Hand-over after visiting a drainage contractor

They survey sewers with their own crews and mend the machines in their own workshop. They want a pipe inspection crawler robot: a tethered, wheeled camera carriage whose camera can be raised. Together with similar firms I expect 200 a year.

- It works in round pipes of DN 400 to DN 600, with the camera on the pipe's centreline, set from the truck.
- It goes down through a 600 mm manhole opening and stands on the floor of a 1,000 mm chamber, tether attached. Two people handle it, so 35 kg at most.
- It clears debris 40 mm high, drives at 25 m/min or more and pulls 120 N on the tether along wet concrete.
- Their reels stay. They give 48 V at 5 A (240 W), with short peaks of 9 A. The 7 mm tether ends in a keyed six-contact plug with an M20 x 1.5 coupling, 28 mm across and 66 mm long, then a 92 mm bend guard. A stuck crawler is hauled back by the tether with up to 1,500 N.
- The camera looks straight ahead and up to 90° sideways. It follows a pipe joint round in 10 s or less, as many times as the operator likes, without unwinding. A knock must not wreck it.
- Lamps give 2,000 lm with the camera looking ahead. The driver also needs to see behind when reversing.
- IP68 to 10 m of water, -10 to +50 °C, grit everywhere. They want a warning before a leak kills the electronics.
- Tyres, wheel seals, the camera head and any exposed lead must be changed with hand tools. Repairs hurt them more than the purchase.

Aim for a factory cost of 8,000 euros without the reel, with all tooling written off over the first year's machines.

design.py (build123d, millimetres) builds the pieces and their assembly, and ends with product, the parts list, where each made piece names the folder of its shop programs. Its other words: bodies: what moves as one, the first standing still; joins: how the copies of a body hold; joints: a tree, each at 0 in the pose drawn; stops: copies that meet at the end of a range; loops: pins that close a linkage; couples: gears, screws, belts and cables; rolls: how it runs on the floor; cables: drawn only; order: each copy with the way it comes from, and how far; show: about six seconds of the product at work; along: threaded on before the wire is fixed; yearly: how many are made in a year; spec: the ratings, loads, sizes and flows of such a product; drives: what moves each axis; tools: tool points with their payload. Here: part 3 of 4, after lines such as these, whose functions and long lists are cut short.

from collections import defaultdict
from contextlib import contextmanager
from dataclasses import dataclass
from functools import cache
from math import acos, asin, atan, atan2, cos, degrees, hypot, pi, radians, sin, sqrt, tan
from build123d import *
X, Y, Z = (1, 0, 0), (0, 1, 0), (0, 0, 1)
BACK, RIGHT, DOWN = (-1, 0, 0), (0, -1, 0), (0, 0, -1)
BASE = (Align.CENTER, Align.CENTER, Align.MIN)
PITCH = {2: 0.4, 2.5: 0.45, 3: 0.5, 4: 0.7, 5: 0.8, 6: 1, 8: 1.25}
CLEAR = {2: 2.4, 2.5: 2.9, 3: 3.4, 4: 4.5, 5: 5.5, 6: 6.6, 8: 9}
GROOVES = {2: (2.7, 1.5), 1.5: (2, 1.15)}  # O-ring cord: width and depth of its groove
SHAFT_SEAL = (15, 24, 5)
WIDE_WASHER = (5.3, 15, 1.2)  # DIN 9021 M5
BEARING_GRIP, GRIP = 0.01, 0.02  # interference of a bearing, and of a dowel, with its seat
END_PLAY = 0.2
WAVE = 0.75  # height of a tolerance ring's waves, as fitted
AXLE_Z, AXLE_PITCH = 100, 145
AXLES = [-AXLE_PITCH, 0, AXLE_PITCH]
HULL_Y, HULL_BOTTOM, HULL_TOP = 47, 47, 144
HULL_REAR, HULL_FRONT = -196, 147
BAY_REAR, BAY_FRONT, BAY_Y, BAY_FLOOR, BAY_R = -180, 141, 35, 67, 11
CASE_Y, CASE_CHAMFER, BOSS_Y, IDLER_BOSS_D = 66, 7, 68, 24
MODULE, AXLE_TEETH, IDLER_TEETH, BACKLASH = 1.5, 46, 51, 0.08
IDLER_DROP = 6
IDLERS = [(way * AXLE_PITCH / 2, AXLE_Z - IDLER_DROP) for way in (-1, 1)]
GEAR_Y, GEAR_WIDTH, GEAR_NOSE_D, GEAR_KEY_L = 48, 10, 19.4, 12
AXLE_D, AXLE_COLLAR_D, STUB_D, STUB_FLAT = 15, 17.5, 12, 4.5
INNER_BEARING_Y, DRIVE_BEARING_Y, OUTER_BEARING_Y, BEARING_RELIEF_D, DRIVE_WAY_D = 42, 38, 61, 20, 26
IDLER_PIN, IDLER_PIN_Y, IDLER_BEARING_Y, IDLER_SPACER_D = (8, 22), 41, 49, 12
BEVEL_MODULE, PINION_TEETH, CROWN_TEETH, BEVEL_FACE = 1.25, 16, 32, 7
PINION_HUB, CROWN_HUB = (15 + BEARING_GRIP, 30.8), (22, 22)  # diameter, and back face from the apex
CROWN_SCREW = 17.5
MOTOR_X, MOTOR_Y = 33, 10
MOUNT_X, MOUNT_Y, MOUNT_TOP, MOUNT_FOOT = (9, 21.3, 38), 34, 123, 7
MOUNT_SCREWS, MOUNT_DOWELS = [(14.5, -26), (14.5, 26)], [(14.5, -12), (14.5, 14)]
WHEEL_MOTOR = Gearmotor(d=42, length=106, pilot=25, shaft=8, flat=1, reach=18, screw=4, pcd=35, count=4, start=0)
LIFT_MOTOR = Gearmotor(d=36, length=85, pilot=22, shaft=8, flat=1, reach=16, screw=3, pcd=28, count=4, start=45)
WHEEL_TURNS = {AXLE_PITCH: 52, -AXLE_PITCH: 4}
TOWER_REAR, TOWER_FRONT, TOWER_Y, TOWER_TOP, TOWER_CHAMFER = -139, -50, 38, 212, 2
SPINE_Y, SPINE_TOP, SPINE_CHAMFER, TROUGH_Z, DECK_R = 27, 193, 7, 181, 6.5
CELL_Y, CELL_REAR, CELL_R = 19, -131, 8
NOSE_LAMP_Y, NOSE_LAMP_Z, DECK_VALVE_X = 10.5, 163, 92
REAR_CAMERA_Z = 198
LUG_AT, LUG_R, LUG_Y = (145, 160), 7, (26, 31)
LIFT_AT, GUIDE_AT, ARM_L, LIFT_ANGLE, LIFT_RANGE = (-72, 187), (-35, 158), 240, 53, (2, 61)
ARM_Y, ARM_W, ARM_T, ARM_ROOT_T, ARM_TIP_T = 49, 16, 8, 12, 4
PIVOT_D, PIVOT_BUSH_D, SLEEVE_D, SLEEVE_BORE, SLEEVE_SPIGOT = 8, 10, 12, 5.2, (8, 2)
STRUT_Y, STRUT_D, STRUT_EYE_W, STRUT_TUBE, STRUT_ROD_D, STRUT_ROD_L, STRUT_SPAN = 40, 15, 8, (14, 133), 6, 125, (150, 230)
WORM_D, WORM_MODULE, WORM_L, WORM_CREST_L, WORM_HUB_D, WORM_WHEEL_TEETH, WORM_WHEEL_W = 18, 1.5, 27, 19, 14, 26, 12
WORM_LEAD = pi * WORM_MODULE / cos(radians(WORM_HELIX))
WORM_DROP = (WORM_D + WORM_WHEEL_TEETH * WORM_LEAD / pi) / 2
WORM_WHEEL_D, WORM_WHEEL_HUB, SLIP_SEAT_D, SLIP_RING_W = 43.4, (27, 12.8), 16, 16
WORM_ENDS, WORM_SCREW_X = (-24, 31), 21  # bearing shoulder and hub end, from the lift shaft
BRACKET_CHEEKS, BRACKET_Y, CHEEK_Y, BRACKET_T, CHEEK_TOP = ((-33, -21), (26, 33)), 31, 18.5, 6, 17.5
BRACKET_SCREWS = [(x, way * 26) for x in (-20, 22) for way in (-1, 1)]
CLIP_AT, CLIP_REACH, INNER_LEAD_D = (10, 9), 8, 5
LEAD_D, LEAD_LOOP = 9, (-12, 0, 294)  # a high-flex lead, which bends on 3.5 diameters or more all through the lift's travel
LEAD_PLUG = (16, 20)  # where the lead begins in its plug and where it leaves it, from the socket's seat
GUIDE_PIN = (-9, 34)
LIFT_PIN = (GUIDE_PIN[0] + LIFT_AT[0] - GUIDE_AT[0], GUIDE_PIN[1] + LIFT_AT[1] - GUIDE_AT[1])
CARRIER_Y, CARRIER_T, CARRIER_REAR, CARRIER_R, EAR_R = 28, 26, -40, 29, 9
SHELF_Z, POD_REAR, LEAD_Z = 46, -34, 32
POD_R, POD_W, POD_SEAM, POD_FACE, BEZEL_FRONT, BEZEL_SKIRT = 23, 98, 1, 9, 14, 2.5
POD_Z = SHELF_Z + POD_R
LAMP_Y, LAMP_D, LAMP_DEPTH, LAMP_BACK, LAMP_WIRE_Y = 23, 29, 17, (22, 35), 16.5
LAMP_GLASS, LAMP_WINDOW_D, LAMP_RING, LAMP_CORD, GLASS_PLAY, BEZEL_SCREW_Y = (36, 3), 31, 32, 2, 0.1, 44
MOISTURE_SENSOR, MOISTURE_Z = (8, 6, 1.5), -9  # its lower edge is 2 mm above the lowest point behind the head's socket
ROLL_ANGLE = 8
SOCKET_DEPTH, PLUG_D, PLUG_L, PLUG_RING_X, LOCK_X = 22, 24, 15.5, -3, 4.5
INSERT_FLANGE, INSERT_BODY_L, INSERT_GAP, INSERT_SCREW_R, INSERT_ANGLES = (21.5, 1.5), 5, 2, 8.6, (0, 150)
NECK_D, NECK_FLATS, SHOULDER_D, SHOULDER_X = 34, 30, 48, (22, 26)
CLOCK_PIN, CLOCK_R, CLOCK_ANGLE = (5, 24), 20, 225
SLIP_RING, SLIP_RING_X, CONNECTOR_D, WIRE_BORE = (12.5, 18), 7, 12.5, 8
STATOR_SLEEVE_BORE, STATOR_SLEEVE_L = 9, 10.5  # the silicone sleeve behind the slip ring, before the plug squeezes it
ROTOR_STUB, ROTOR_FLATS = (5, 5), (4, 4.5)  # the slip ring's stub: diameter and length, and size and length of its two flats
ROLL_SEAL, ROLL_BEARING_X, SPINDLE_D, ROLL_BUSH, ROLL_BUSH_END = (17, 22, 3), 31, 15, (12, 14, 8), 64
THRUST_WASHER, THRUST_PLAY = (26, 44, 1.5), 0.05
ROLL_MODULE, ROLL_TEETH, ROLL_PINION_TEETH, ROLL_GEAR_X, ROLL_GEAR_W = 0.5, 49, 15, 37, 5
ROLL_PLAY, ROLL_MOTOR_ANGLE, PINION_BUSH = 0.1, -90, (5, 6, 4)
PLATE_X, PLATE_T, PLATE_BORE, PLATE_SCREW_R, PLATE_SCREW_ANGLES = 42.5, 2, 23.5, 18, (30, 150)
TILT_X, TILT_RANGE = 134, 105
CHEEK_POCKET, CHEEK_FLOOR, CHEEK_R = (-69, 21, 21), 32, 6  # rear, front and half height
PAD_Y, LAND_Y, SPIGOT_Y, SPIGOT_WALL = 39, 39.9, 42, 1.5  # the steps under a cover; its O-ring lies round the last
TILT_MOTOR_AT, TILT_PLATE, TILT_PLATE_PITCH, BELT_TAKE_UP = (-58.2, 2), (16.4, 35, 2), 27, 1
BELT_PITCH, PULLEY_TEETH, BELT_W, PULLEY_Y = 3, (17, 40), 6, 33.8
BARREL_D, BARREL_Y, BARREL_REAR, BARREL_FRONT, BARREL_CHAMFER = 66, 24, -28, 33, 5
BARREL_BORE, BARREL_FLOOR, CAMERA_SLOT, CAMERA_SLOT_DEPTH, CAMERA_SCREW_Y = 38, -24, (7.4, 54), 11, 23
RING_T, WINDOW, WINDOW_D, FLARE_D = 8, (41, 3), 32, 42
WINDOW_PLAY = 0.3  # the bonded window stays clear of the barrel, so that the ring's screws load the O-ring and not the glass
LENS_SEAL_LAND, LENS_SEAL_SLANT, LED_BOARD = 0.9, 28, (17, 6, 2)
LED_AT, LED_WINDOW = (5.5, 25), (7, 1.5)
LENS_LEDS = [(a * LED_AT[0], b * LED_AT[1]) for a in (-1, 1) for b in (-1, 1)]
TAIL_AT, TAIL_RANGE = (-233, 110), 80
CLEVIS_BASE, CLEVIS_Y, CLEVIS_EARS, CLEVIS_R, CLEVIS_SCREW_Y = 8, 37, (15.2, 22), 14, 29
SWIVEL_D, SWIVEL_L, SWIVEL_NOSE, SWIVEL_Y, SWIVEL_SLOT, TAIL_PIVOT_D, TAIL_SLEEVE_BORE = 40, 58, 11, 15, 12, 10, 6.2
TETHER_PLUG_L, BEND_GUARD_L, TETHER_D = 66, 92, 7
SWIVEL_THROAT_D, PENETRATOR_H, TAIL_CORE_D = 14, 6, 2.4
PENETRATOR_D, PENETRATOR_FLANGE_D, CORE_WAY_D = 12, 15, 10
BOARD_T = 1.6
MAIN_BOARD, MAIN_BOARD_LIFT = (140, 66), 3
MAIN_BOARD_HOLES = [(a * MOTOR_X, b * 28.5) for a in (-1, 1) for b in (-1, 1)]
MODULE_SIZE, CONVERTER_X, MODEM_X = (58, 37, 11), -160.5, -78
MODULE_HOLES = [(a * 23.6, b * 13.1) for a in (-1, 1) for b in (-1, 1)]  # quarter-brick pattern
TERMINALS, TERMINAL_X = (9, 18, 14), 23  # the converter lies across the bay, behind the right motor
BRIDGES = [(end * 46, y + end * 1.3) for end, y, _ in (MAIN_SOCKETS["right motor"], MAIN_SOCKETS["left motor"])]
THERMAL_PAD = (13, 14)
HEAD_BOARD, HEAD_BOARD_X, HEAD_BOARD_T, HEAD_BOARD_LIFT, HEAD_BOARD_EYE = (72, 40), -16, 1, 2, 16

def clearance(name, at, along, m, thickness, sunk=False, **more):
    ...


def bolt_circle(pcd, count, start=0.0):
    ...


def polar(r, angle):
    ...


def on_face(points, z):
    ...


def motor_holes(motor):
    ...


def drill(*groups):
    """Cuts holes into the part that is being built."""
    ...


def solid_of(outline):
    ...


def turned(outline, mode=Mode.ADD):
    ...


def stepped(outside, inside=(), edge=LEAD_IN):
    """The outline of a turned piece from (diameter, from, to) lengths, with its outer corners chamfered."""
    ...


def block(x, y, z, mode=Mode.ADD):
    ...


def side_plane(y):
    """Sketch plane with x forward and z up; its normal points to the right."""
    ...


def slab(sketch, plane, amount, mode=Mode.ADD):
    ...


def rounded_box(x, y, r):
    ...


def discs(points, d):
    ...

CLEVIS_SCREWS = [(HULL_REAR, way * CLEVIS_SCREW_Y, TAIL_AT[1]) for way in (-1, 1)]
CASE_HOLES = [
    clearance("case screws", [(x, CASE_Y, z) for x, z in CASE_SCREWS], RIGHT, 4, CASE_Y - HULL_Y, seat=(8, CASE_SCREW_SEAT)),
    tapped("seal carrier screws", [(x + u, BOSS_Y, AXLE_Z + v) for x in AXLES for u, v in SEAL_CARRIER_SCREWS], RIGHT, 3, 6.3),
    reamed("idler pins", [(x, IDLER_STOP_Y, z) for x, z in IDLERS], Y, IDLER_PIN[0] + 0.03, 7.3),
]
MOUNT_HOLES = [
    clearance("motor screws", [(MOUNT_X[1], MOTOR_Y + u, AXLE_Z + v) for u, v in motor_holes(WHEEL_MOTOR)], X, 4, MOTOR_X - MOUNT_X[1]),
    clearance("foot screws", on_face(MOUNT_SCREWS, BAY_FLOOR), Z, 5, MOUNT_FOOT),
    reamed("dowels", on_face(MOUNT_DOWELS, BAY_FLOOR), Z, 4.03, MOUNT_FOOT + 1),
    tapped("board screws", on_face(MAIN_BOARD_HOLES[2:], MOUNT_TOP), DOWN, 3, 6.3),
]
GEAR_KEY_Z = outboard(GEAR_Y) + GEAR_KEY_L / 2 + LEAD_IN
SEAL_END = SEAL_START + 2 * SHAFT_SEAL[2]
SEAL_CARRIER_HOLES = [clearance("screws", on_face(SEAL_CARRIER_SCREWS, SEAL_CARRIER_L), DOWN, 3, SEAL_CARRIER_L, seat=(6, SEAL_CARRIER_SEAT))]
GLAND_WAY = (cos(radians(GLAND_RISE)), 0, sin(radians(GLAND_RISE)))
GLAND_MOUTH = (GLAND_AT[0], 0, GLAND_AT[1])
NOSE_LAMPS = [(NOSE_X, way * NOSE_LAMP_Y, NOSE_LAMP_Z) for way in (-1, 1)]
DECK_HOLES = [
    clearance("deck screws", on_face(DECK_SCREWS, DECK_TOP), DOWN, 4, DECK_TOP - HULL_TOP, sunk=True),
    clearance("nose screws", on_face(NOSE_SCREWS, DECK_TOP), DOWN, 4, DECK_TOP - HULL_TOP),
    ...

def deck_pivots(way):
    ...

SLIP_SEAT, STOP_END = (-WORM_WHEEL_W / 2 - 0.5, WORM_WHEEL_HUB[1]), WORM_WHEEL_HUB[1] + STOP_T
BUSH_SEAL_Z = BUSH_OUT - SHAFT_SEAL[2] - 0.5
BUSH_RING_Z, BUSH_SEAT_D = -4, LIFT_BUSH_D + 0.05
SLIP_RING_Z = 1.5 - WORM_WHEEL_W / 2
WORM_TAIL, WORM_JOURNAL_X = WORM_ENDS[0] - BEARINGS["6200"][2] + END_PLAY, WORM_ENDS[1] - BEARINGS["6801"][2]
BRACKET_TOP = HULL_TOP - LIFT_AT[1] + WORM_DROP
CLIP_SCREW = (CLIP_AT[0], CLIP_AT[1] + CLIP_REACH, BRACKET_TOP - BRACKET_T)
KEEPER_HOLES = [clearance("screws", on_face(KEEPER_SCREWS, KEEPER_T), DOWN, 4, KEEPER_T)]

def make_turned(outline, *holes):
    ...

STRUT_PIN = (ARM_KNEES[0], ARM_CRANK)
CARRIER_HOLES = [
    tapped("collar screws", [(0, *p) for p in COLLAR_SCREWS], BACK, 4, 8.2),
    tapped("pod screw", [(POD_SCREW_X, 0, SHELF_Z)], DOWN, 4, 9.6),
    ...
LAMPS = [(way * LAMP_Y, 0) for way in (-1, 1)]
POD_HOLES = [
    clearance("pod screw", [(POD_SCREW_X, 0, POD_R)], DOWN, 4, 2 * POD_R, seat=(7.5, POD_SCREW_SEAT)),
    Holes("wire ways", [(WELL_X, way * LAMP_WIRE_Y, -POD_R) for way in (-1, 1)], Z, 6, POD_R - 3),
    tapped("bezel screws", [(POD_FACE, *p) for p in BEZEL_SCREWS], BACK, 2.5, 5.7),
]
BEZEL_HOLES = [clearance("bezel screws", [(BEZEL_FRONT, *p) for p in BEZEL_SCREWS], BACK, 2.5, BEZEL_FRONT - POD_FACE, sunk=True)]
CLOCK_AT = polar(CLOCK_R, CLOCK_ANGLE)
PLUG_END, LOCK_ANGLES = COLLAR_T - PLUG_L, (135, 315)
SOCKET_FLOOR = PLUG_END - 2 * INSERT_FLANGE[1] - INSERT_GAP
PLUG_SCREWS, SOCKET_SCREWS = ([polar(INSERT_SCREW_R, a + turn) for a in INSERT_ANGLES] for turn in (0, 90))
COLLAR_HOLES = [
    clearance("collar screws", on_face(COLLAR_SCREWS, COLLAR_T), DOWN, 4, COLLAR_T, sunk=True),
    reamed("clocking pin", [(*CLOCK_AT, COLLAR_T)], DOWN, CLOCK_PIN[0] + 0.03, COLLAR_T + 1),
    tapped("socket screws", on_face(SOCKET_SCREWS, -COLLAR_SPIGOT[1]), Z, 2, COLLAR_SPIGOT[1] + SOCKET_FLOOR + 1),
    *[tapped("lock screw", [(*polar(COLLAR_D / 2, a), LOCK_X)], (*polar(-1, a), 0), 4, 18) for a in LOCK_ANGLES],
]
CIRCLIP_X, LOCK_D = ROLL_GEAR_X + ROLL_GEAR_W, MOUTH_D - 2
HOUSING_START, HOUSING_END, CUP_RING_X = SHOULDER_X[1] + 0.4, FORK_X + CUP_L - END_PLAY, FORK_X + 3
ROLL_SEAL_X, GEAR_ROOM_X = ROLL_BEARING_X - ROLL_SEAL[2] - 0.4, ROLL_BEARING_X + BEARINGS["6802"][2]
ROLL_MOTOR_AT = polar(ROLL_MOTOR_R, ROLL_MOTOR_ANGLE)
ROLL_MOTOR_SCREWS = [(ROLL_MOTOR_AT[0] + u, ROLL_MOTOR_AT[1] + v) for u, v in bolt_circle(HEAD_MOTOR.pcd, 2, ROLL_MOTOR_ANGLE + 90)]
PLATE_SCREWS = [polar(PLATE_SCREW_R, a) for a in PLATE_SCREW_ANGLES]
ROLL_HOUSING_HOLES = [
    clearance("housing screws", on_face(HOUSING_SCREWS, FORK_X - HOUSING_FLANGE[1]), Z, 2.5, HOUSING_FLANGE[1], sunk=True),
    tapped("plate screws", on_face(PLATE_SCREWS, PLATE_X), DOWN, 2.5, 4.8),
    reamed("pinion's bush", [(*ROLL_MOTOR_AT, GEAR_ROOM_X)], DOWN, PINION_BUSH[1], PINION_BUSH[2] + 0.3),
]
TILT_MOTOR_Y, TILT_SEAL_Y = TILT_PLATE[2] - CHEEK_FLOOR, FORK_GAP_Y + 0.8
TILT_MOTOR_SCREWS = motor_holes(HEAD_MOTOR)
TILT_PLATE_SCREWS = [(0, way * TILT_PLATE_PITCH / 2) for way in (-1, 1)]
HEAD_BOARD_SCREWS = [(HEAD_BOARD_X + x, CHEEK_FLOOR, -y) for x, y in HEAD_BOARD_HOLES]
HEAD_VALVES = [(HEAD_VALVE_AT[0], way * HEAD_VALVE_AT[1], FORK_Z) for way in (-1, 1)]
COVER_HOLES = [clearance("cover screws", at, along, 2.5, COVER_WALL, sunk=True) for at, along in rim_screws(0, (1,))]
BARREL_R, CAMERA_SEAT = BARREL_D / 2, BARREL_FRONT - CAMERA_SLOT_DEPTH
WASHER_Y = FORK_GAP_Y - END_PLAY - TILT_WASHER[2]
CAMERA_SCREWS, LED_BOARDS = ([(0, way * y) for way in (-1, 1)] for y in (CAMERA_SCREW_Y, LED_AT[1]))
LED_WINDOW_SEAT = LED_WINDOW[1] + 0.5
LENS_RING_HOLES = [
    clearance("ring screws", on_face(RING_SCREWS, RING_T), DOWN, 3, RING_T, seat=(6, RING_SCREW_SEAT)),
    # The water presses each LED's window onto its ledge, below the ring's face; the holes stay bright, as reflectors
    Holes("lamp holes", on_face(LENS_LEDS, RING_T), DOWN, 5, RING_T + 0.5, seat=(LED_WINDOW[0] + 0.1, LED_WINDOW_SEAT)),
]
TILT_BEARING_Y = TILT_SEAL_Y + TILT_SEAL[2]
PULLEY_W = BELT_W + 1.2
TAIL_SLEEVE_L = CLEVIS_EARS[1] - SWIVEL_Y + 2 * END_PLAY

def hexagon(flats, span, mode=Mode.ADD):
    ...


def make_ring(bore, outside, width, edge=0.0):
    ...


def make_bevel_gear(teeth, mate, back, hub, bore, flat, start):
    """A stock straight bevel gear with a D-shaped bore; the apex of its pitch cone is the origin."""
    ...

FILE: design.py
def make_bevel_pinion():
    return make_bevel_gear(PINION_TEETH, CROWN_TEETH, MOUNT_X[1], PINION_HUB, WHEEL_MOTOR.shaft, WHEEL_MOTOR.shaft / 2 - WHEEL_MOTOR.flat, 180 / PINION_TEETH)


def make_bevel_wheel():
    with BuildPart() as gear:
        add(make_bevel_gear(CROWN_TEETH, PINION_TEETH, 12.2, CROWN_HUB, STUB_D, STUB_FLAT, 0))
        slab(discs([(0, CROWN_SCREW)], 4), side_plane(CROWN_HUB[0]), CROWN_HUB[0], Mode.SUBTRACT)
    return gear.part


def worm_gap(aside):
    """The section of a tooth gap at a distance from the wheel's middle plane: all that the worm's thread sweeps as the two roll together."""
    pitch_r, reach = WORM_DROP - WORM_D / 2, WORM_D / 2 + 1.25 * WORM_MODULE
    root = WORM_DROP - sqrt(reach ** 2 - aside ** 2) + 0.01
    flanks = {-1: [], 1: []}
    for part in (0, 0.1, 0.3, 0.5, 0.75, 1):
        radius, edges = root + part * (WORM_WHEEL_D / 2 + 0.3 - root), []
        for turn in range(-45, 46):
            down, along = polar(radius, turn)
            r = hypot(WORM_DROP - down, aside)
            middle = pitch_r * radians(turn) - along + WORM_LEAD * atan2(aside, WORM_DROP - down) / (2 * pi)
            half = WORM_LEAD / 4 + BACKLASH / 2 - (r - WORM_D / 2) * tan(radians(20))
            edges += [middle - half, middle + half] if r <= reach else []
        for way, edge in ((-1, min(edges)), (1, max(edges))):
            flanks[way].append((*polar(radius, degrees(edge / pitch_r)), aside))
    return Wire.make_polygon(flanks[-1] + flanks[1][::-1])

def make_worm_wheel():
    # A gear maker's throated wheel, hobbed with the worm's own form, so that the two touch along a line
    half = WORM_WHEEL_W / 2
    gap = Solid.make_loft([worm_gap(part * (half + 0.2)) for part in (-1, -0.5, 0, 0.5, 1)])
    with BuildPart() as wheel:
        turned(stepped([(WORM_WHEEL_D, -half, half), (WORM_WHEEL_HUB[0], half, WORM_WHEEL_HUB[1])],
                       [(SLIP_SEAT_D + 0.03, -half, SLIP_RING_Z), (SLIP_SEAT_D + 2 * WAVE, SLIP_RING_Z, WORM_WHEEL_HUB[1])]))
        Torus(WORM_DROP, WORM_D / 2 - WORM_MODULE, mode=Mode.SUBTRACT)
        with PolarLocations(0, WORM_WHEEL_TEETH, 180 / WORM_WHEEL_TEETH):
            add(gap, mode=Mode.SUBTRACT)
    return wheel.part


def make_tolerance_ring(bore, width):
    # Its waves are drawn as a plain wall
    return make_ring(bore - 2 * GRIP, bore + 2 * WAVE + 2 * GRIP, width, 0.2)


def pulley_radius(teeth):
    return BELT_PITCH * teeth / (2 * pi) - 0.38


def make_pulley(teeth, hole, flanged):
    # The teeth of the pulleys and of their belt are left out
    d = 2 * pulley_radius(teeth)
    steps = [(d + 3, 0, 0.5), (d, 0.5, PULLEY_W - 0.5), (d + 3, PULLEY_W - 0.5, PULLEY_W)] if flanged else [(d, 0, PULLEY_W)]
    with BuildPart() as pulley:
        turned(stepped(steps, edge=0.3))
        slab(hole, Plane.XY, PULLEY_W, Mode.SUBTRACT)
    return pulley.part


def make_belt():
    span = hypot(*TILT_MOTOR_AT)

    def loop(out):
        small, big = (pulley_radius(teeth) + out for teeth in PULLEY_TEETH)
        angle = 90 + degrees(asin((big - small) / span))
        (a, b), (c, d) = polar(big, angle), polar(small, angle)
        rim = [Edge.make_three_point_arc((a, -b), (big, 0), (a, b)), Edge.make_line((a, b), (c - span, d)),
               Edge.make_three_point_arc((c - span, d), (-span - small, 0), (c - span, -d)), Edge.make_line((c - span, -d), (a, -b))]
        return Rot(0, 0, degrees(atan(TILT_MOTOR_AT[1] / TILT_MOTOR_AT[0]))) * Face(Wire(rim))

    with BuildPart() as belt:
        extrude(loop(1.2) - loop(0), BELT_W, dir=Z)
    return belt.part


def strut_eye():
    with BuildSketch(side_plane(STRUT_EYE_W / 2)) as eye:
        Circle(STRUT_D / 2)
        Circle(PIVOT_D / 2, mode=Mode.SUBTRACT)
    extrude(eye.sketch, STRUT_EYE_W)


def make_strut_tube():
    low, high = STRUT_SPAN[0] - STRUT_ROD_L, STRUT_SPAN[1] - STRUT_ROD_L + 5
    with BuildPart() as tube:
        turned([(0, 5.5), (3.8, 5.5), (3.8, STRUT_TUBE[0]), (STRUT_D / 2 - 1.5, STRUT_TUBE[0]), (STRUT_D / 2, STRUT_TUBE[0] + 1.5),
                (STRUT_D / 2, STRUT_TUBE[1] - 1.5), (STRUT_D / 2 - 1.5, STRUT_TUBE[1]), (STRUT_ROD_D / 2 + 0.05, STRUT_TUBE[1]),
                (STRUT_ROD_D / 2 + 0.05, high), (6, high), (6, low), (0, low)])
        strut_eye()
    return tube.part


def make_strut_rod():
    with BuildPart() as rod:
        turned(stepped([(7.8, 5.5, 17), (STRUT_ROD_D, 17, STRUT_ROD_L - 5), (11.9, STRUT_ROD_L - 5, STRUT_ROD_L)]))
        strut_eye()
    return rod.part


def make_penetrator():
    # The potting round the cores and the O-ring round the spigot are left out
    with BuildPart() as penetrator:
        turned(stepped([(PENETRATOR_D, -8, 0), (PENETRATOR_FLANGE_D, 0, PENETRATOR_H)]))
        Cylinder(4.2, 4 * PENETRATOR_H, mode=Mode.SUBTRACT)
    return penetrator.part


def make_lead_socket():
    with BuildPart() as socket:
        turned(stepped([(16, -8, 0), (15, 0, 5.5), (16, 5.5, 14)]))
        hexagon(19, (0, 3.5))
    return socket.part


def make_lead_plug():
    return make_turned(stepped([(21, 5.5, LEAD_PLUG[0]), (15, LEAD_PLUG[1], LEAD_PLUG[1])], [(16, 5.5, 14), (0, 14, LEAD_PLUG[0]), (LEAD_D, *LEAD_PLUG)]))


def make_lead_clip():
    """A P-clip on the underside of a plate, round a lead that runs along X."""
    r = INNER_LEAD_D / 2
    with BuildPart() as clip:
        slab(discs([(0, -r - 0.9)], 2 * r + 1.8), Plane.YZ.offset(-3.5), 7)
        block((-3.5, 3.5), (0, CLIP_REACH + 4), (-1.6, 0))
        slab(discs([(0, -r - 0.9)], 2 * r + 0.1), Plane.YZ.offset(-3.5), 7, Mode.SUBTRACT)
        slab(discs([(0, CLIP_REACH)], CLEAR[3]), Plane.XY, -1.6, Mode.SUBTRACT)
    return clip.part


def make_insert(screws, nose):
    # Its contacts and key are left out
    d, t = INSERT_FLANGE
    with BuildPart() as insert:
        turned(stepped([(CONNECTOR_D, -INSERT_BODY_L, 0), (d, 0, t), *([(CONNECTOR_D - 1.5, t, t + nose)] if nose else [])], edge=0.2))
        slab(discs(screws, CLEAR[2]), Plane.XY, t, Mode.SUBTRACT)
    return insert.part


def make_valve(thread, flats, stem):
    with BuildPart() as valve:
        turned(stepped([(thread, -6, 0), (flats - 4, 0, 3 + stem)]))
        hexagon(flats, (0, 3))
    return valve.part


def make_port_unit(thread, inside, head, height):
    """A sealed lamp or camera that screws into a wall, with the recess for its lens."""
    return make_turned(stepped([(thread - 2, -inside, -7), (thread, -7, 0), (head, 0, height)], [(0, -inside, height - 2), (head - 3, height - 2, height)]))


def make_lamp_module():
    with BuildPart() as module:
        Cylinder(LAMP_D / 2 - 0.1, LAMP_DEPTH - 1, align=BASE)
        for x, y in bolt_circle(14.5, 3, 90):
            add(Pos(x, y) * solid_of([(0, 8), (2, 8), (6, LAMP_DEPTH - 1), (0, LAMP_DEPTH - 1)]), mode=Mode.SUBTRACT)
    return module.part


def make_led_board():
    with BuildPart() as board:
        with BuildSketch():
            SlotOverall(*LED_BOARD[:2])
        extrude(amount=LED_BOARD[2])
        for way in (-1, 1):
            add(Pos(way * LED_AT[0], 0, LED_BOARD[2]) * solid_of([(0, 0), (2, 0), (2, 0.7), (1.5, 0.7), (1.1, 1.7), (0, 2.2)]))
    return board.part


def make_zoom_module():
    with BuildPart() as module:
        block((-12.5, 12.5), (-13, 13), (BARREL_FLOOR + 1, BARREL_FRONT - 8))
        slab(rounded_box((-3.5, 3.5), (-CAMERA_SCREW_Y - 3.5, CAMERA_SCREW_Y + 3.5), 3), Plane.XY.offset(CAMERA_SEAT), 2)
        slab(discs(CAMERA_SCREWS, CLEAR[2.5]), Plane.XY.offset(CAMERA_SEAT), 2, Mode.SUBTRACT)
        turned(stepped([(25, BARREL_FRONT - 8, BARREL_FRONT - 3.5), (BARREL_BORE - 0.1, BARREL_FRONT - 3.5, BARREL_FRONT - 0.5)],
                       [(0, BARREL_FRONT - 8, BARREL_FRONT - 3), (24, BARREL_FRONT - 3, BARREL_FRONT - 0.5)]))
    return module.part


def make_slip_ring():
    d, length = SLIP_RING
    return make_turned(stepped([(d, 0, length)], [(0, 0, 2), (8.1, 2, length - 2), (5.1, length - 2, length)], 0.3))


def make_slip_ring_rotor():
    (d, length), (across, flats_l) = ROTOR_STUB, ROTOR_FLATS
    end = SLIP_RING[1] + length
    with BuildPart() as rotor:
        turned(stepped([(8, 2.05, SLIP_RING[1] - 2.05), (d, SLIP_RING[1] - 2.05, end)], edge=0.2))
        for way in (-1, 1):
            block((way * across / 2, way * d), (-d, d), (end - flats_l, end), Mode.SUBTRACT)
    return rotor.part


def make_circlip():
    with BuildPart() as clip:
        turned(stepped([(18.5, 0, 1)], [(14.3, 0, 1)], 0))
        block((-1, 1), (0, SPINDLE_D), (0, 1), Mode.SUBTRACT)
    return clip.part


def make_brick(terminals=False):
    with BuildPart() as brick:
        with BuildSketch():
            RectangleRounded(*MODULE_SIZE[:2], 2)
        extrude(amount=MODULE_SIZE[2])
        if terminals:
            with Locations(*[(way * TERMINAL_X, 0, MODULE_SIZE[2]) for way in (-1, 1)]):
                Box(*TERMINALS, align=BASE)
        drill(clearance("screws", on_face(MODULE_HOLES, MODULE_SIZE[2]), DOWN, 3, MODULE_SIZE[2], sunk=True))
    return brick.part


def make_moisture_sensor():
    with BuildPart() as sensor:
        Box(*MOISTURE_SENSOR, align=BASE)
    return sensor.part


def make_thermal_pad():
    with BuildPart() as pad:
        Box(*THERMAL_PAD, MAIN_BOARD_LIFT + 0.3, align=BASE)
    return pad.part


def make_tether_socket():
    with BuildPart() as socket:
        turned(stepped([(20, -10, 0), (20, 0, 18)]))
        hexagon(24, (0, 4))
    return socket.part


def make_tether_plug():
    with BuildPart() as plug:
        turned(stepped([(28, 5, 26), (23, 26, TETHER_PLUG_L - 10), (19, TETHER_PLUG_L - 10, TETHER_PLUG_L)],
                       [(20, 5, 18), (0, 18, TETHER_PLUG_L - 12), (12, TETHER_PLUG_L - 12, TETHER_PLUG_L)], 1))
        hexagon(23, (TETHER_PLUG_L - 26, TETHER_PLUG_L - 14))
    return plug.part


def make_bend_guard():
    return make_turned([(TETHER_D / 2, -12), (6, -12), (6, 0), (8, 0), (5.5, BEND_GUARD_L), (TETHER_D / 2, BEND_GUARD_L)])


def female(d, start, end, pitch=None):
    return {"male": False, "d": d, "pitch": pitch or PITCH[d], "from": start, "to": end}


def male(d, pitch, start, end):
    return {"male": True, "d": d, "pitch": pitch, "from": (0, 0, start), "to": (0, 0, end)}


# ================================================================ Putting it together
PLACES, BODIES = defaultdict(list), {"hull": []}
STEPS, JOINS, JOINTS, COUPLES, LOOPS, DRIVES = [[]], [], [], [], [], []
HOME, FLIP = Location(), Rot(180, 0, 0)
ALONG_X = Plane.YZ.location


def point(place):
    return [round(v, 4) for v in place.position]


def heading(place, way=Z):
    return [round(v, 6) for v in (place * Pos(*way)).position - place.position]


def facing(at, way):
    return Plane(at, z_dir=way).location


def place(name, body, places):
    """Gives a piece new copies on a body, and returns their names."""
    names = []
    for at in places:
        PLACES[name].append(at)
        names.append(f"{name}-{len(PLACES[name])}")
    BODIES.setdefault(body, []).extend(names)
    return names


def step(copies, way=None, travel=60, **more):
    STEPS[-1].append({"put": copies, **({"from": way, "travel": travel} if way else {}), **more})


def fit(name, body, places, way=Z, travel=60, on=None, by="press"):
    """Places copies and puts them in, each from that side of its own frame; on: the copy that they are joined to."""
    places = places if isinstance(places, list) else [places]
    names = place(name, body, places)
    for copy, at in zip(names, places):
        last = STEPS[-1][-1] if STEPS[-1] else None
        if last is None:
            step([copy])
        elif last.get("put", [""])[0] in names and last.get("from") == heading(at, way):
            last["put"].append(copy)
        else:
            step([copy], heading(at, way), travel)
        if on:
            JOINS.append([copy, on, by])
    return names[0]


def fit_unit(fixed, turning, at, way=Z, travel=60):
    """Both parts of a bought unit, each given as (name, body), in one step."""
    names = [place(name, body, [at])[0] for name, body in (fixed, turning)]
    step(names, heading(at, way), travel)
    return names


def fit_bearing(size, at, housing, shaft, way=Z, travel=60):
    """housing, shaft: the body, and the copy that the ring is pressed in or on."""
    rings = fit_unit((f"Bearing {size} outer ring", housing[0]), (f"Bearing {size} inner ring", shaft[0]), at, way, travel)
    JOINS.extend([ring, seat[1], "press"] for ring, seat in zip(rings, (housing, shaft)) if seat[1])
    return rings


def fit_screws(name, body, frame, holes, lift=0.0, travel=60):
    sunk = (holes.seat[1] if holes.seat else 0) - lift
    way = Vector(holes.along)
    return fit(name, body, [frame * facing(Vector(p) + way * sunk, -way) for p in holes.at], travel=travel)


@contextmanager
def group(name, way=None, travel=60):
    """Steps that are done aside; with a way, the group then goes in."""
    STEPS.append([])
    yield
    steps = STEPS.pop()
    STEPS[-1].append({"group": name, "steps": steps})
    if way:
        step([f"@{name}"], way, travel)


def hinge(name, on, moves, at, axis, **more):
    JOINTS.append({"name": name, "type": "hinge", "on": on, "moves": moves, "at": point(at), "axis": axis, **more})


def couple(follows, drive, ratio, between, **more):
    COUPLES.append({"follows": follows, "drive": drive, "ratio": ratio, "between": between, **more})


def meshed(angle, teeth, mate_teeth, toward):
    """The turn of a gear that meshes with one turned by angle, and lies toward that bearing from it."""
    return toward + 180 + 180 / mate_teeth - (angle - toward) * teeth / mate_teeth


def on_axle(side, x, y, turn=0.0, z=AXLE_Z):
    return side * Pos(x, y, z) * Rot(-90, 0, 0) * Rot(0, 0, turn)


SIDES = {"right": Rot(0, 0, 180), "left": HOME}  # each side's drive is the other's, turned half round
IDLER_SLOPE = degrees(atan2(IDLER_DROP, AXLE_PITCH / 2))
ALONG_ARM = polar(1, LIFT_ANGLE)
CARRIER_AT = Pos(GUIDE_AT[0] + ARM_L * ALONG_ARM[0] - GUIDE_PIN[0], 0, GUIDE_AT[1] + ARM_L * ALONG_ARM[1] - GUIDE_PIN[1])
POD_AT, NECK_AT = CARRIER_AT * Pos(0, 0, POD_Z), CARRIER_AT * ALONG_X
ROLLED = NECK_AT * Rot(0, 0, ROLL_ANGLE)
ROLL_MOTOR_FRAME = ROLLED * Pos(*ROLL_MOTOR_AT, PLATE_X + PLATE_T) * Rot(0, 0, ROLL_MOTOR_ANGLE) * FLIP
FORK_AT = CARRIER_AT * Rot(ROLL_ANGLE, 0, 0) * Pos(TILT_X, 0, 0)
BARREL_AT = FORK_AT * ALONG_X
WORM_AT = Pos(LIFT_AT[0], 0, LIFT_AT[1] - WORM_DROP)
GLAND_FRAME, LEAD_FRAME = facing(GLAND_MOUTH, GLAND_WAY), CARRIER_AT * facing((CARRIER_REAR, 0, LEAD_Z), BACK)
PIVOT_AT = Pos(TAIL_AT[0], 0, TAIL_AT[1])
SWIVEL_AT = PIVOT_AT * Rot(0, -90, 0)
MAIN_BOARD_Z = MOUNT_TOP + MAIN_BOARD_LIFT
AXLE_BODIES = {}


def train(name):
    """Bodies and turns of one side's axles and idlers, by their place along the side."""
    ends = ("front", "rear") if name == "right" else ("rear", "front")
    axles, idlers = {0: (f"{name} middle wheel", 0)}, {}
    for end, x, (idler_x, _), toward in zip(ends, AXLES[::2], IDLERS, (180 - IDLER_SLOPE, IDLER_SLOPE)):
        idlers[idler_x] = (f"{name} {end} idler", meshed(0, AXLE_TEETH, IDLER_TEETH, toward))
        turn, pitch = meshed(idlers[idler_x][1], IDLER_TEETH, AXLE_TEETH, -toward), 360 / AXLE_TEETH
        axles[x] = (f"{name} {end} wheel", turn + pitch * round((WHEEL_TURNS[x] - turn) / pitch))
    return axles, idlers


def build_hull():
    fit("Hull", "hull", HOME)
    for name, at in (("Tether modem", Pos(MODEM_X, 0, BAY_FLOOR)), ("Power converter", Pos(CONVERTER_X, 0, BAY_FLOOR) * Rot(0, 0, 90))):
        fit(name, "hull", at, travel=100)
        fit("Module screw", "hull", [at * Pos(x, y, MODULE_SIZE[2]) for x, y in MODULE_HOLES], travel=100)
    motors = {}
    for name, side in SIDES.items():
        fit("Mount dowel", "hull", [side * Pos(x, y, BAY_FLOOR - 5.5) for x, y in MOUNT_DOWELS], travel=100, on="Hull-1")
        apex = side * Pos(0, MOTOR_Y, AXLE_Z) * ALONG_X
        with group(f"{name} motor unit", Z, 100):
            mount = fit("Motor mount", "hull", side)
            # The bearing is pressed onto the pinion by its inner ring, and into the mount by its outer ring; the motor's shaft then slides in
            with group(f"{name} pinion", heading(apex, DOWN)):
                pinion = fit("Bevel pinion", f"{name} motor", apex)
                fit_bearing("3902", apex * Pos(0, 0, MOUNT_X[1]), ("hull", mount), (f"{name} motor", pinion))
            motor = fit_unit(("Wheel motor", "hull"), ("Wheel motor shaft", f"{name} motor"), apex * Pos(0, 0, MOTOR_X) * Rot(0, 180, 0), DOWN)
            fit_screws("Motor screw", "hull", side, MOUNT_HOLES[0])
        fit("Mount screw", "hull", [side * Pos(x, y, BAY_FLOOR + MOUNT_FOOT) for x, y in MOUNT_SCREWS], travel=100)
        hinge(f"{name} motor", "hull", f"{name} motor", apex, X)
        motors[name] = motor, pinion
    for name, side in SIDES.items():
        build_side(name, side, *motors[name])


def build_side(name, side, motor, pinion):
    axles, idlers = train(name)
    drive, gears = axles[0][0], {}
    crown_at = on_axle(side, 0, MOTOR_Y, 180)
    crown = place("Bevel wheel", drive, [crown_at])
    step(crown, path=[heading(side, (0, 2.9, 0)), [0, 0, 80]])
    for x, (body, turn) in axles.items():
        size, y = ("6802", INNER_BEARING_Y) if x else ("6002", DRIVE_BEARING_Y)
        at = on_axle(side, x, HULL_Y, turn)
        # The inner bearing is pressed onto its axle on the bench; a tube over the axle then presses its outer ring into the hull
        with group(f"{body} axle", heading(at)):
            AXLE_BODIES[body] = fit("Axle" if x else "Drive axle", body, at)
            fit_bearing(size, on_axle(side, x, y), ("hull", "Hull-1"), (body, AXLE_BODIES[body]), DOWN)
        fit("Gear key", body, at * Pos(0, 0, GEAR_KEY_Z), X, 10)
        gears[body] = fit("Axle gear", body, on_axle(side, x, GEAR_Y, turn), travel=100)
        hinge(body, "hull", body, at, Y)
    fit("Bevel set screw", drive, crown_at * facing((0, STUB_FLAT + 6, CROWN_SCREW), Y))
    for x, z in IDLERS:
        body, turn = idlers[x]
        pin = fit("Idler pin", "hull", on_axle(side, x, IDLER_PIN_Y, z=z), on="Hull-1")
        fit("Idler spacer", "hull", on_axle(side, x, HULL_Y, z=z))
        with group(body, heading(side, Y), 100):
            gears[body] = fit("Idler", body, on_axle(side, x, GEAR_Y, turn, z))
            fit_bearing("608", on_axle(side, x, IDLER_BEARING_Y, z=z), (body, gears[body]), ("hull", pin), DOWN)
        hinge(body, "hull", body, on_axle(side, x, GEAR_Y, z=z), Y)
    row = [f"{name} {part}" for part in ("front wheel", "front idler", "middle wheel", "rear idler", "rear wheel")]
    for ahead, body in zip(row, row[1:]):
        couple(body, ahead, -(AXLE_TEETH / IDLER_TEETH if "idler" in body else IDLER_TEETH / AXLE_TEETH), [gears[body], gears[ahead]])
    couple(f"{name} motor", drive, -CROWN_TEETH / PINION_TEETH, [pinion, *crown])
    DRIVES.append({"joint": row[0], "by": motor, "rated": 9, "peak": 15, "speed": 306})
    with group(f"{name} gear case", heading(side, Y), 100):
        case = fit("Gear case", "hull", side)
        fit("Case cord", "hull", side * side_plane(HULL_Y + GROOVES[2][1] - 1).location)
    fit_screws("Case screw", "hull", side, CASE_HOLES[0])
    for x, (body, _) in axles.items():
        # Only the outer ring is pressed, so the inner bearing takes no force; demountable retaining compound keeps the inner ring from creeping
        rings = fit_bearing("6002", on_axle(side, x, OUTER_BEARING_Y), ("hull", case), (body, None), travel=100)
        JOINS.append([rings[1], AXLE_BODIES[body], "glue"])
        at = on_axle(side, x, BOSS_Y)
        fit("Carrier O-ring", "hull", at * Pos(0, 0, 0.75 - GROOVES[1.5][1]), travel=100)
        with group(f"{body} seals", heading(at), 100):
            carrier = fit("Seal carrier", "hull", at)
            for k in (1, 2):
                fit("Shaft seal", "hull", at * Pos(0, 0, SEAL_END - k * SHAFT_SEAL[2]), DOWN, on=carrier)
        fit_screws("Seal carrier screw", "hull", at, SEAL_CARRIER_HOLES[0])


def build_tail():
    fit("Tail penetrator", "hull", facing((HULL_REAR, 0, TAIL_AT[1]), BACK))
    fit("Tail clevis", "hull", PIVOT_AT, BACK)
    fit("Clevis screw", "hull", [facing(Vector(p) - Vector(CLEVIS_BASE, 0, 0), BACK) for p in CLEVIS_SCREWS])
    with group("tail swivel", BACK):
        fit("Tail swivel", "tail", SWIVEL_AT)
        fit("Tether socket", "tail", SWIVEL_AT * Pos(0, 0, SWIVEL_L))
    lugs = [across(PIVOT_AT, SWIVEL_Y, way) for way in (-1, 1)]
    fit("Tail sleeve", "tail", lugs)
    fit("Tail screw with thread lock", "tail", [at * Pos(0, 0, TAIL_SLEEVE_L) for at in lugs])
    hinge("tail", "hull", "tail", PIVOT_AT, Y, range=[0, TAIL_RANGE])


def build_deck():
    holes = [Pos(x, y, MOUNT_TOP) for x, y in MAIN_BOARD_HOLES]
    fit("Main board spacer", "hull", holes)
    for k, (x, y) in enumerate(BRIDGES, 1):
        fit("Thermal pad", "hull", Pos(x, y, MOUNT_TOP), on=f"Motor mount-{k}", by="glue")
    fit("Main board", "hull", Pos(0, 0, MAIN_BOARD_Z))
    fit("Main board screw", "hull", [at * Pos(0, 0, MAIN_BOARD_LIFT + BOARD_T) for at in holes])
    fit("Deck cord", "hull", Pos(0, 0, HULL_TOP + 1 - GROOVES[2][1]))
    shaft_at = Plane((LIFT_AT[0], 0, LIFT_AT[1]), x_dir=Z, z_dir=RIGHT).location
    worm_at = WORM_AT * ALONG_X
    with group("deck", Z, 100):
        deck = fit("Deck", "hull", HOME)
        camera_at = facing((TOWER_REAR, 0, REAR_CAMERA_Z), BACK)
        for name, at in [("Rear camera", camera_at), *[("Nose lamp", facing(p, X)) for p in NOSE_LAMPS]]:
            with group(f"{name} {len(PLACES[name]) + 1}", heading(at), 70):
                unit = fit(name, "hull", at)
                fit(f"{name} lens", "hull", at * Pos(0, 0, 3), on=unit, by="glue")
        fit("Lead socket", "hull", GLAND_FRAME)
        fit("Deck valve", "hull", Pos(DECK_VALVE_X, 0, SPINE_TOP))
        pot, wiper = fit_unit(("Lift potentiometer", "hull"), ("Lift potentiometer rotor", "lift arms"), shaft_at * Pos(0, 0, -CELL_Y), BACK, 70)
        # The wheel drives the shaft through a tolerance ring, which slips at 22 N m; the stop and the potentiometer are on the shaft
        with group("worm wheel", DOWN, 70):
            wheel = fit("Worm wheel", "lift arms", shaft_at)
            slip = fit("Lift tolerance ring", "lift arms", shaft_at * Pos(0, 0, SLIP_RING_Z), on=wheel)
        fit("Lift stop", "lift arms", shaft_at * Pos(0, 0, SLIP_SEAT[1]), BACK, 70)
        shaft = fit("Lift shaft", "lift arms", shaft_at, travel=130, on=slip)
        JOINS.extend([[pot, deck, "glue"], [wiper, shaft, "glue"]])
        for way in (-1, 1):
            at = facing((LIFT_AT[0], way * TOWER_Y, LIFT_AT[1]), (0, way, 0))
            with group(f"lift bush {len(PLACES['Lift bush']) + 1}", heading(at)):
                bush = fit("Lift bush", "hull", at, on=deck)
                fit("Bush O-ring", "hull", at * Pos(0, 0, BUSH_RING_Z), DOWN)
            fit("Shaft seal", "hull", at * Pos(0, 0, BUSH_SEAL_Z), on=bush)
        with group("worm unit", DOWN):
            bracket = fit("Worm bracket", "hull", WORM_AT)
            fit_bearing("6801", worm_at * Pos(0, 0, WORM_JOURNAL_X), ("hull", bracket), ("worm", None))
            motor = fit_unit(("Lift motor", "hull"), ("Lift motor shaft", "worm"), worm_at * Pos(0, 0, BRACKET_CHEEKS[1][1]) * Rot(0, 180, 0), DOWN)
            fit("Lift motor screw", "hull", [WORM_AT * facing((BRACKET_CHEEKS[1][0], *p), BACK) for p in motor_holes(LIFT_MOTOR)], travel=14)
            end = worm_at * Pos(0, 0, BRACKET_CHEEKS[0][0]) * FLIP
            with group("worm", BACK, 80):
                worm = fit("Worm", "worm", worm_at)
                fit_bearing("6200", worm_at * Pos(0, 0, BRACKET_CHEEKS[0][0]), ("hull", bracket), ("worm", worm), DOWN)
                cap_pivot("Shaft screw with thread lock", "worm", end)
            fit("Worm set screw", "worm", worm_at * facing((0, LIFT_MOTOR.shaft / 2 - LIFT_MOTOR.flat + 4, WORM_SCREW_X), Y))
            fit("Bearing keeper", "hull", end)
            fit_screws("Keeper screw", "hull", end, KEEPER_HOLES[0])
        fit("Bracket screw", "hull", [WORM_AT * facing((x, y, BRACKET_TOP - BRACKET_T), DOWN) for x, y in BRACKET_SCREWS])
        fit("Lead clip", "hull", WORM_AT * Pos(*CLIP_AT, CLIP_SCREW[2]), DOWN)
        fit("Clip screw", "hull", WORM_AT * facing(Vector(CLIP_SCREW) - Vector(0, 0, 1.6), DOWN))
        for way in (-1, 1):
            for name, at in zip(("Short sleeve", "Strut sleeve"), deck_pivots(way)):
                fit(name, "hull", facing(at, (0, way, 0)), on=deck)
    fit_screws("Deck screw", "hull", HOME, DECK_HOLES[0])
    fit_screws("Nose screw", "hull", HOME, DECK_HOLES[1])
    hinge("lift", "hull", "lift arms", shaft_at, RIGHT, range=[angle - LIFT_ANGLE for angle in LIFT_RANGE])
    hinge("worm", "hull", "worm", worm_at, X)
    couple("worm", "lift", -WORM_WHEEL_TEETH, [worm, wheel])
    DRIVES.append({"joint": "lift", "by": motor, "rated": 12, "peak": 20, "speed": 5})


def arm_frame(pivot, y):
    return Plane((pivot[0], y, pivot[1]), x_dir=(ALONG_ARM[0], 0, ALONG_ARM[1]), z_dir=RIGHT).location


def across(at, y, way):
    """A frame on the cross axis through a place, at that distance to one side, looking outward."""
    return facing((at.position.X, way * y, at.position.Z), (0, way, 0))


def cap_pivot(screw, body, at):
    fit("Pivot washer", body, at)
    fit(screw, body, at * Pos(0, 0, WIDE_WASHER[2]))


def build_carrier():
    with group("carrier", Y, 100):
        carrier = fit("Carrier", "carrier", CARRIER_AT)
        for pivots in CARRIER_HOLES[3:5]:
            fit("Long sleeve", "carrier", [CARRIER_AT * facing(p, -Vector(pivots.along)) for p in pivots.at], on=carrier)
        fit("Lead socket", "carrier", LEAD_FRAME)
        fit("Moisture sensor", "carrier", NECK_AT * Pos(0, MOISTURE_Z, -SOCKET_DEPTH), on=carrier, by="glue")
        fit("Collar O-ring", "carrier", NECK_AT * Pos(0, 0, 0.75 - GROOVES[1.5][1]))
        with group("collar", X):
            fit("Collar", "carrier", NECK_AT)
            fit("Head socket", "carrier", NECK_AT * Pos(0, 0, SOCKET_FLOOR))
            fit("Insert screw", "carrier", [NECK_AT * Pos(*p, SOCKET_FLOOR + INSERT_FLANGE[1]) for p in SOCKET_SCREWS])
        fit_screws("Collar screw", "carrier", NECK_AT, COLLAR_HOLES[0])
        with group("lamp pod", Z):
            pod = fit("Lamp pod", "carrier", POD_AT)
            fit("Well O-ring", "carrier", CARRIER_AT * Pos(0, 0, SHELF_Z - 0.75 + GROOVES[1.5][1]), DOWN)
            lamps = [POD_AT * ALONG_X * Pos(y, z, POD_FACE) for y, z in LAMPS]
            fit("Lamp module", "carrier", [at * Pos(0, 0, -LAMP_DEPTH) for at in lamps], on=pod, by="glue")
            fit("Lamp O-ring", "carrier", [at * Pos(0, 0, LAMP_CORD / 2 - GROOVES[LAMP_CORD][1]) for at in lamps])
            with group("bezel", X):
                fit("Lamp bezel", "carrier", POD_AT)
                fit("Lamp glass", "carrier", [at * Pos(0, 0, GLASS_PLAY) for at in lamps], DOWN)
            fit_screws("Bezel screw", "carrier", POD_AT, BEZEL_HOLES[0])
        fit_screws("Pod screw", "carrier", POD_AT, POD_HOLES[0], travel=70)
    hinge("carrier", "lift arms", "carrier", CARRIER_AT * Pos(LIFT_PIN[0], 0, LIFT_PIN[1]), RIGHT)

def build_lift():
    tip, guide_tip = (CARRIER_AT * Pos(x, 0, z) for x, z in (LIFT_PIN, GUIDE_PIN))
    shaft, guide, lug = (Pos(x, 0, z) for x, z in (LIFT_AT, GUIDE_AT, LUG_AT))
    knee = arm_frame(LIFT_AT, 0) * Pos(*STRUT_PIN)
    line = knee.position - lug.position
    eye_end = ARM_Y + ARM_TIP_T + END_PLAY
    for name, way in zip(SIDES, (-1, 1)):
        out, tube, rod = (0, way, 0), f"{name} strut", f"{name} strut rod"
        if way > 0:
            build_carrier()
        with group(f"{name} arm", out):
            arm = fit(f"{name.title()} lift arm", "lift arms", arm_frame(LIFT_AT, way * ARM_Y))
            fit("Pivot bush", "lift arms", across(tip, ARM_Y, way), on=arm)
            fit("Strut sleeve", "lift arms", across(knee, ARM_Y, way) * FLIP, on=arm)
            ends = [Plane(across(at, STRUT_Y, way).position, x_dir=Vector(Y).cross(line * to), z_dir=line * to).location for at, to in ((lug, 1), (knee, -1))]
            step(place("Gas strut", tube, ends[:1]) + place("Gas strut rod", rod, ends[1:]), (0, -way, 0))
            cap_pivot("Knee screw", "lift arms", across(knee, STRUT_Y - STRUT_EYE_W / 2 - END_PLAY, way) * FLIP)
        cap_pivot("Shaft screw with thread lock", "lift arms", across(shaft, ARM_Y + ARM_ROOT_T, way))
        cap_pivot("Lug screw", "hull", across(lug, STRUT_Y + STRUT_EYE_W / 2 + END_PLAY, way))
        fit("Lug nut", "hull", across(lug, LUG_Y[0], way) * FLIP, travel=12)
        hinge(tube, "hull", tube, ends[0], Y)
        JOINTS.append({"name": rod, "type": "slide", "on": tube, "moves": rod, "at": point(ends[0]), "axis": heading(ends[0]),
                       "range": [span - line.length for span in STRUT_SPAN]})
        LOOPS.append({"between": [rod, "lift arms"], "at": point(ends[1]), "axis": Y})
    for name, way in zip(SIDES, (-1, 1)):
        body = f"{name} guide arm"
        cap_pivot("Carrier screw", "carrier", across(tip, eye_end, way))
        with group(body, (0, way, 0)):
            arm = fit("Guide arm", body, arm_frame(GUIDE_AT, way * ARM_Y + (way > 0) * ARM_TIP_T))
            fit("Pivot bush", body, [across(at, ARM_Y, way) for at in (guide, guide_tip)], on=arm)
        cap_pivot("Guide screw", "hull", across(guide, eye_end, way))
        cap_pivot("Carrier screw", "carrier", across(guide_tip, eye_end, way))
        hinge(body, "hull", body, across(guide, ARM_Y, way), RIGHT)
        LOOPS.append({"between": [body, "carrier"], "at": point(across(guide_tip, ARM_Y, way)), "axis": Y})
    fit("Lead plug", "hull", GLAND_FRAME, travel=20)
    fit("Lead plug", "carrier", LEAD_FRAME, travel=20)


def build_lens(fork):
    """The barrel goes in empty; the camera follows when the trunnions are pressed in, and its plug passes through the hollow one."""
    sides = [FORK_AT * Plane((0, 0, 0), x_dir=X, z_dir=(0, way, 0)).location for way in (-1, 1)]
    with group("lens", heading(BARREL_AT), 90):
        barrel = fit("Lens barrel", "lens", BARREL_AT)
        fit("Tilt washer", "lens", [at * Pos(0, 0, WASHER_Y) for at in sides])
    trunnions = [fit(name, "lens", at, on=barrel) for name, at in zip(("Drive trunnion", "Cable trunnion"), sides)]
    for at in sides:
        fit("Tilt seal", "fork", at * Pos(0, 0, TILT_SEAL_Y), on=fork)
        fit_bearing("F6701", at * Pos(0, 0, TILT_BEARING_Y), ("fork", fork), ("lens", None))
    fit("Tilt magnet", "lens", sides[1] * Pos(0, 0, PULLEY_Y), on=trunnions[1], by="glue")
    fit("Zoom camera", "lens", BARREL_AT, travel=70)
    fit("Camera screw", "lens", [BARREL_AT * Pos(*p, CAMERA_SEAT + 2) for p in CAMERA_SCREWS])
    at = BARREL_AT * Pos(0, 0, BARREL_FRONT)
    fit("Lens LED board", "lens", [at * Pos(*p, -LED_BOARD[2]) for p in LED_BOARDS])
    fit("Lens O-ring", "lens", at * Pos(0, 0, 0.75 - GROOVES[1.5][1]))
    with group("lens ring", heading(at)):
        ring = fit("Lens ring", "lens", at)
        fit("Lens window", "lens", at * Pos(0, 0, WINDOW_PLAY), DOWN, on=ring, by="glue")
        fit("LED window", "lens", [at * Pos(x, y, RING_T - LED_WINDOW_SEAT) for x, y in LENS_LEDS], on=ring, by="glue")
    fit_screws("Lens ring screw", "lens", at, LENS_RING_HOLES[0])
    return trunnions[0]


def build_roll_joint():
    with group("roll joint", BACK):
        housing = fit("Roll housing", "fork", ROLLED)
        fit("Roll seal", "fork", ROLLED * Pos(0, 0, ROLL_SEAL_X), on=housing)
        fit("Pinion bush", "fork", ROLLED * Pos(*ROLL_MOTOR_AT, GEAR_ROOM_X - PINION_BUSH[2]), on=housing)
        fit("Cup O-ring", "fork", ROLLED * Pos(0, 0, CUP_RING_X))
        # A knock on the lens closes the washer's play, and goes into the neck's shoulder before it can dent the bearing
        fit("Thrust washer", "fork", ROLLED * Pos(0, 0, SHOULDER_X[1] + THRUST_PLAY), DOWN)
        with group("neck", BACK):
            neck = fit("Neck", "carrier", NECK_AT)
            fit("Clocking pin", "carrier", NECK_AT * Pos(*CLOCK_AT, SHOULDER_X[1] - CLOCK_PIN[1]), on=neck)
            fit_unit(("Slip ring", "carrier"), ("Slip ring rotor", "fork"), ROLLED * Pos(0, 0, SLIP_RING_X), DOWN)
            # The plug presses the slip ring onto its shoulder through a silicone sleeve, which holds the stator against the brushes' drag
            fit("Slip ring sleeve", "carrier", NECK_AT * Pos(0, 0, (PLUG_END + INSERT_BODY_L + SLIP_RING_X - STATOR_SLEEVE_L) / 2), DOWN)
            fit("Head plug", "carrier", NECK_AT * Pos(0, 0, PLUG_END) * FLIP)
            fit("Insert screw", "carrier", [NECK_AT * Pos(*p, PLUG_END - INSERT_FLANGE[1]) * FLIP for p in PLUG_SCREWS])
            fit("Plug O-ring", "carrier", NECK_AT * Pos(0, 0, PLUG_RING_X), DOWN)
        fit_bearing("6802", ROLLED * Pos(0, 0, ROLL_BEARING_X), ("fork", housing), ("carrier", neck))
        fit("Roll spacer", "carrier", NECK_AT * Pos(0, 0, GEAR_ROOM_X))
        slip = fit("Roll tolerance ring", "carrier", NECK_AT * Pos(0, 0, ROLL_GEAR_X), on=neck)
        gear = fit("Roll gear", "carrier", NECK_AT * Pos(0, 0, ROLL_GEAR_X), on=slip)
        fit("Spindle circlip", "carrier", NECK_AT * Pos(0, 0, CIRCLIP_X + 0.05))
        with group("roll drive", heading(ROLLED)):
            fit("Motor plate", "fork", ROLLED * Pos(0, 0, PLATE_X))
            motor = fit_unit(("Head motor", "fork"), ("Head motor shaft", "roll motor"), ROLL_MOTOR_FRAME, DOWN)
            turn = meshed(-ROLL_ANGLE, ROLL_TEETH, ROLL_PINION_TEETH, ROLL_MOTOR_ANGLE)
            PLACES["Head motor shaft"][-1] = ROLL_MOTOR_FRAME * Rot(0, 0, 180 + ROLL_MOTOR_ANGLE - turn)
            fit("Head motor screw", "fork", [ROLLED * Pos(*p, PLATE_X) * FLIP for p in ROLL_MOTOR_SCREWS])
            pinion = fit("Roll pinion", "roll motor", ROLLED * Pos(*ROLL_MOTOR_AT, ROLL_GEAR_X) * Rot(0, 0, turn), DOWN, on=motor[1], by="glue")
        fit("Plate screw", "fork", [ROLLED * Pos(*p, PLATE_X + PLATE_T) for p in PLATE_SCREWS])
        # The driver slides over the rotor's leads before their plugs go on; a flat of its tang is turned toward the roll motor, to meet the fork's slot
        fit("Rotor driver", "fork", ROLLED)
    return motor, pinion, gear


def build_tilt_drive(trunnion):
    plate_at = FORK_AT * side_plane(TILT_MOTOR_Y).location * Pos(*TILT_MOTOR_AT)
    belt_at = FORK_AT * side_plane(-PULLEY_Y).location
    with group("tilt drive", heading(plate_at)):
        fit("Tilt motor plate", "fork", plate_at)
        motor = fit_unit(("Head motor", "fork"), ("Head motor shaft", "tilt motor"), plate_at, DOWN)
        fit("Head motor screw", "fork", [plate_at * Pos(*p, TILT_PLATE[2]) for p in TILT_MOTOR_SCREWS])
        small = fit("Motor pulley", "tilt motor", belt_at * Pos(*TILT_MOTOR_AT), on=motor[1], by="glue")
    fit("Plate screw", "fork", [plate_at * Pos(*p, TILT_PLATE[2]) for p in TILT_PLATE_SCREWS])
    # The large pulley sits on a tolerance ring, which slips before the belt can jump
    slip = fit("Tilt tolerance ring", "lens", belt_at * Pos(0, 0, (PULLEY_W - BELT_W) / 2), on=trunnion)
    large = fit("Tilt pulley", "lens", belt_at, on=slip)
    step(place("Tilt belt", "fork", [belt_at * Pos(0, 0, (PULLEY_W - BELT_W) / 2)]), in_place="wound")
    hinge("tilt motor", "fork", "tilt motor", plate_at, heading(FORK_AT, RIGHT))
    return motor, [small, large]


def build_head():
    with group("head", X, 80):
        fork = fit("Fork", "fork", FORK_AT)
        fit("Head valve", "fork", FORK_AT * Pos(HEAD_VALVES[1]))
        fit("Relief valve", "fork", FORK_AT * Pos(HEAD_VALVES[0]))
        fit("Roll bush", "fork", ROLLED * Pos(0, 0, ROLL_BUSH_END - ROLL_BUSH[2]), DOWN, on=fork)
        trunnion = build_lens(fork)
        roll_motor, pinion, gear = build_roll_joint()
        fit_screws("Housing screw", "fork", ROLLED, ROLL_HOUSING_HOLES[0])
        tilt_motor, pulleys = build_tilt_drive(trunnion)
        # Board and covers
        holes = [FORK_AT * facing(p, Y) for p in HEAD_BOARD_SCREWS]
        fit("Head board spacer", "fork", holes)
        fit("Head board", "fork", FORK_AT * Pos(HEAD_BOARD_X, CHEEK_FLOOR + HEAD_BOARD_LIFT, 0) * Rot(-90, 0, 0))
        fit("Head board screw", "fork", [at * Pos(0, 0, HEAD_BOARD_LIFT + HEAD_BOARD_T) for at in holes])
        for side in (FORK_AT * FLIP, FORK_AT):
            fit("Cheek O-ring", "fork", side * side_plane((LAND_Y + SPIGOT_Y) / 2).location, DOWN)
            fit("Cheek cover", "fork", side, Y)
            for holes in COVER_HOLES:
                fit_screws("Cover screw", "fork", side, holes)
    fit("Lock screw", "carrier", [NECK_AT * facing((*polar(LOCK_D / 2 + 16, a), LOCK_X), (*polar(1, a), 0)) for a in LOCK_ANGLES])
    hinge("camera roll", "carrier", "fork", CARRIER_AT, X)
    hinge("roll motor", "fork", "roll motor", ROLL_MOTOR_FRAME, X)
    hinge("camera tilt", "fork", "lens", FORK_AT, heading(FORK_AT, RIGHT), range=[-TILT_RANGE, TILT_RANGE])
    couple("roll motor", "camera roll", ROLL_TEETH / ROLL_PINION_TEETH, [pinion, gear])
    couple("tilt motor", "camera tilt", PULLEY_TEETH[1] / PULLEY_TEETH[0], pulleys, belt="Tilt belt-1")
    DRIVES.append({"joint": "camera roll", "by": roll_motor, "rated": 1, "peak": 2, "speed": 45})
    DRIVES.append({"joint": "camera tilt", "by": tilt_motor, "rated": 0.75, "peak": 1.5, "speed": 45})
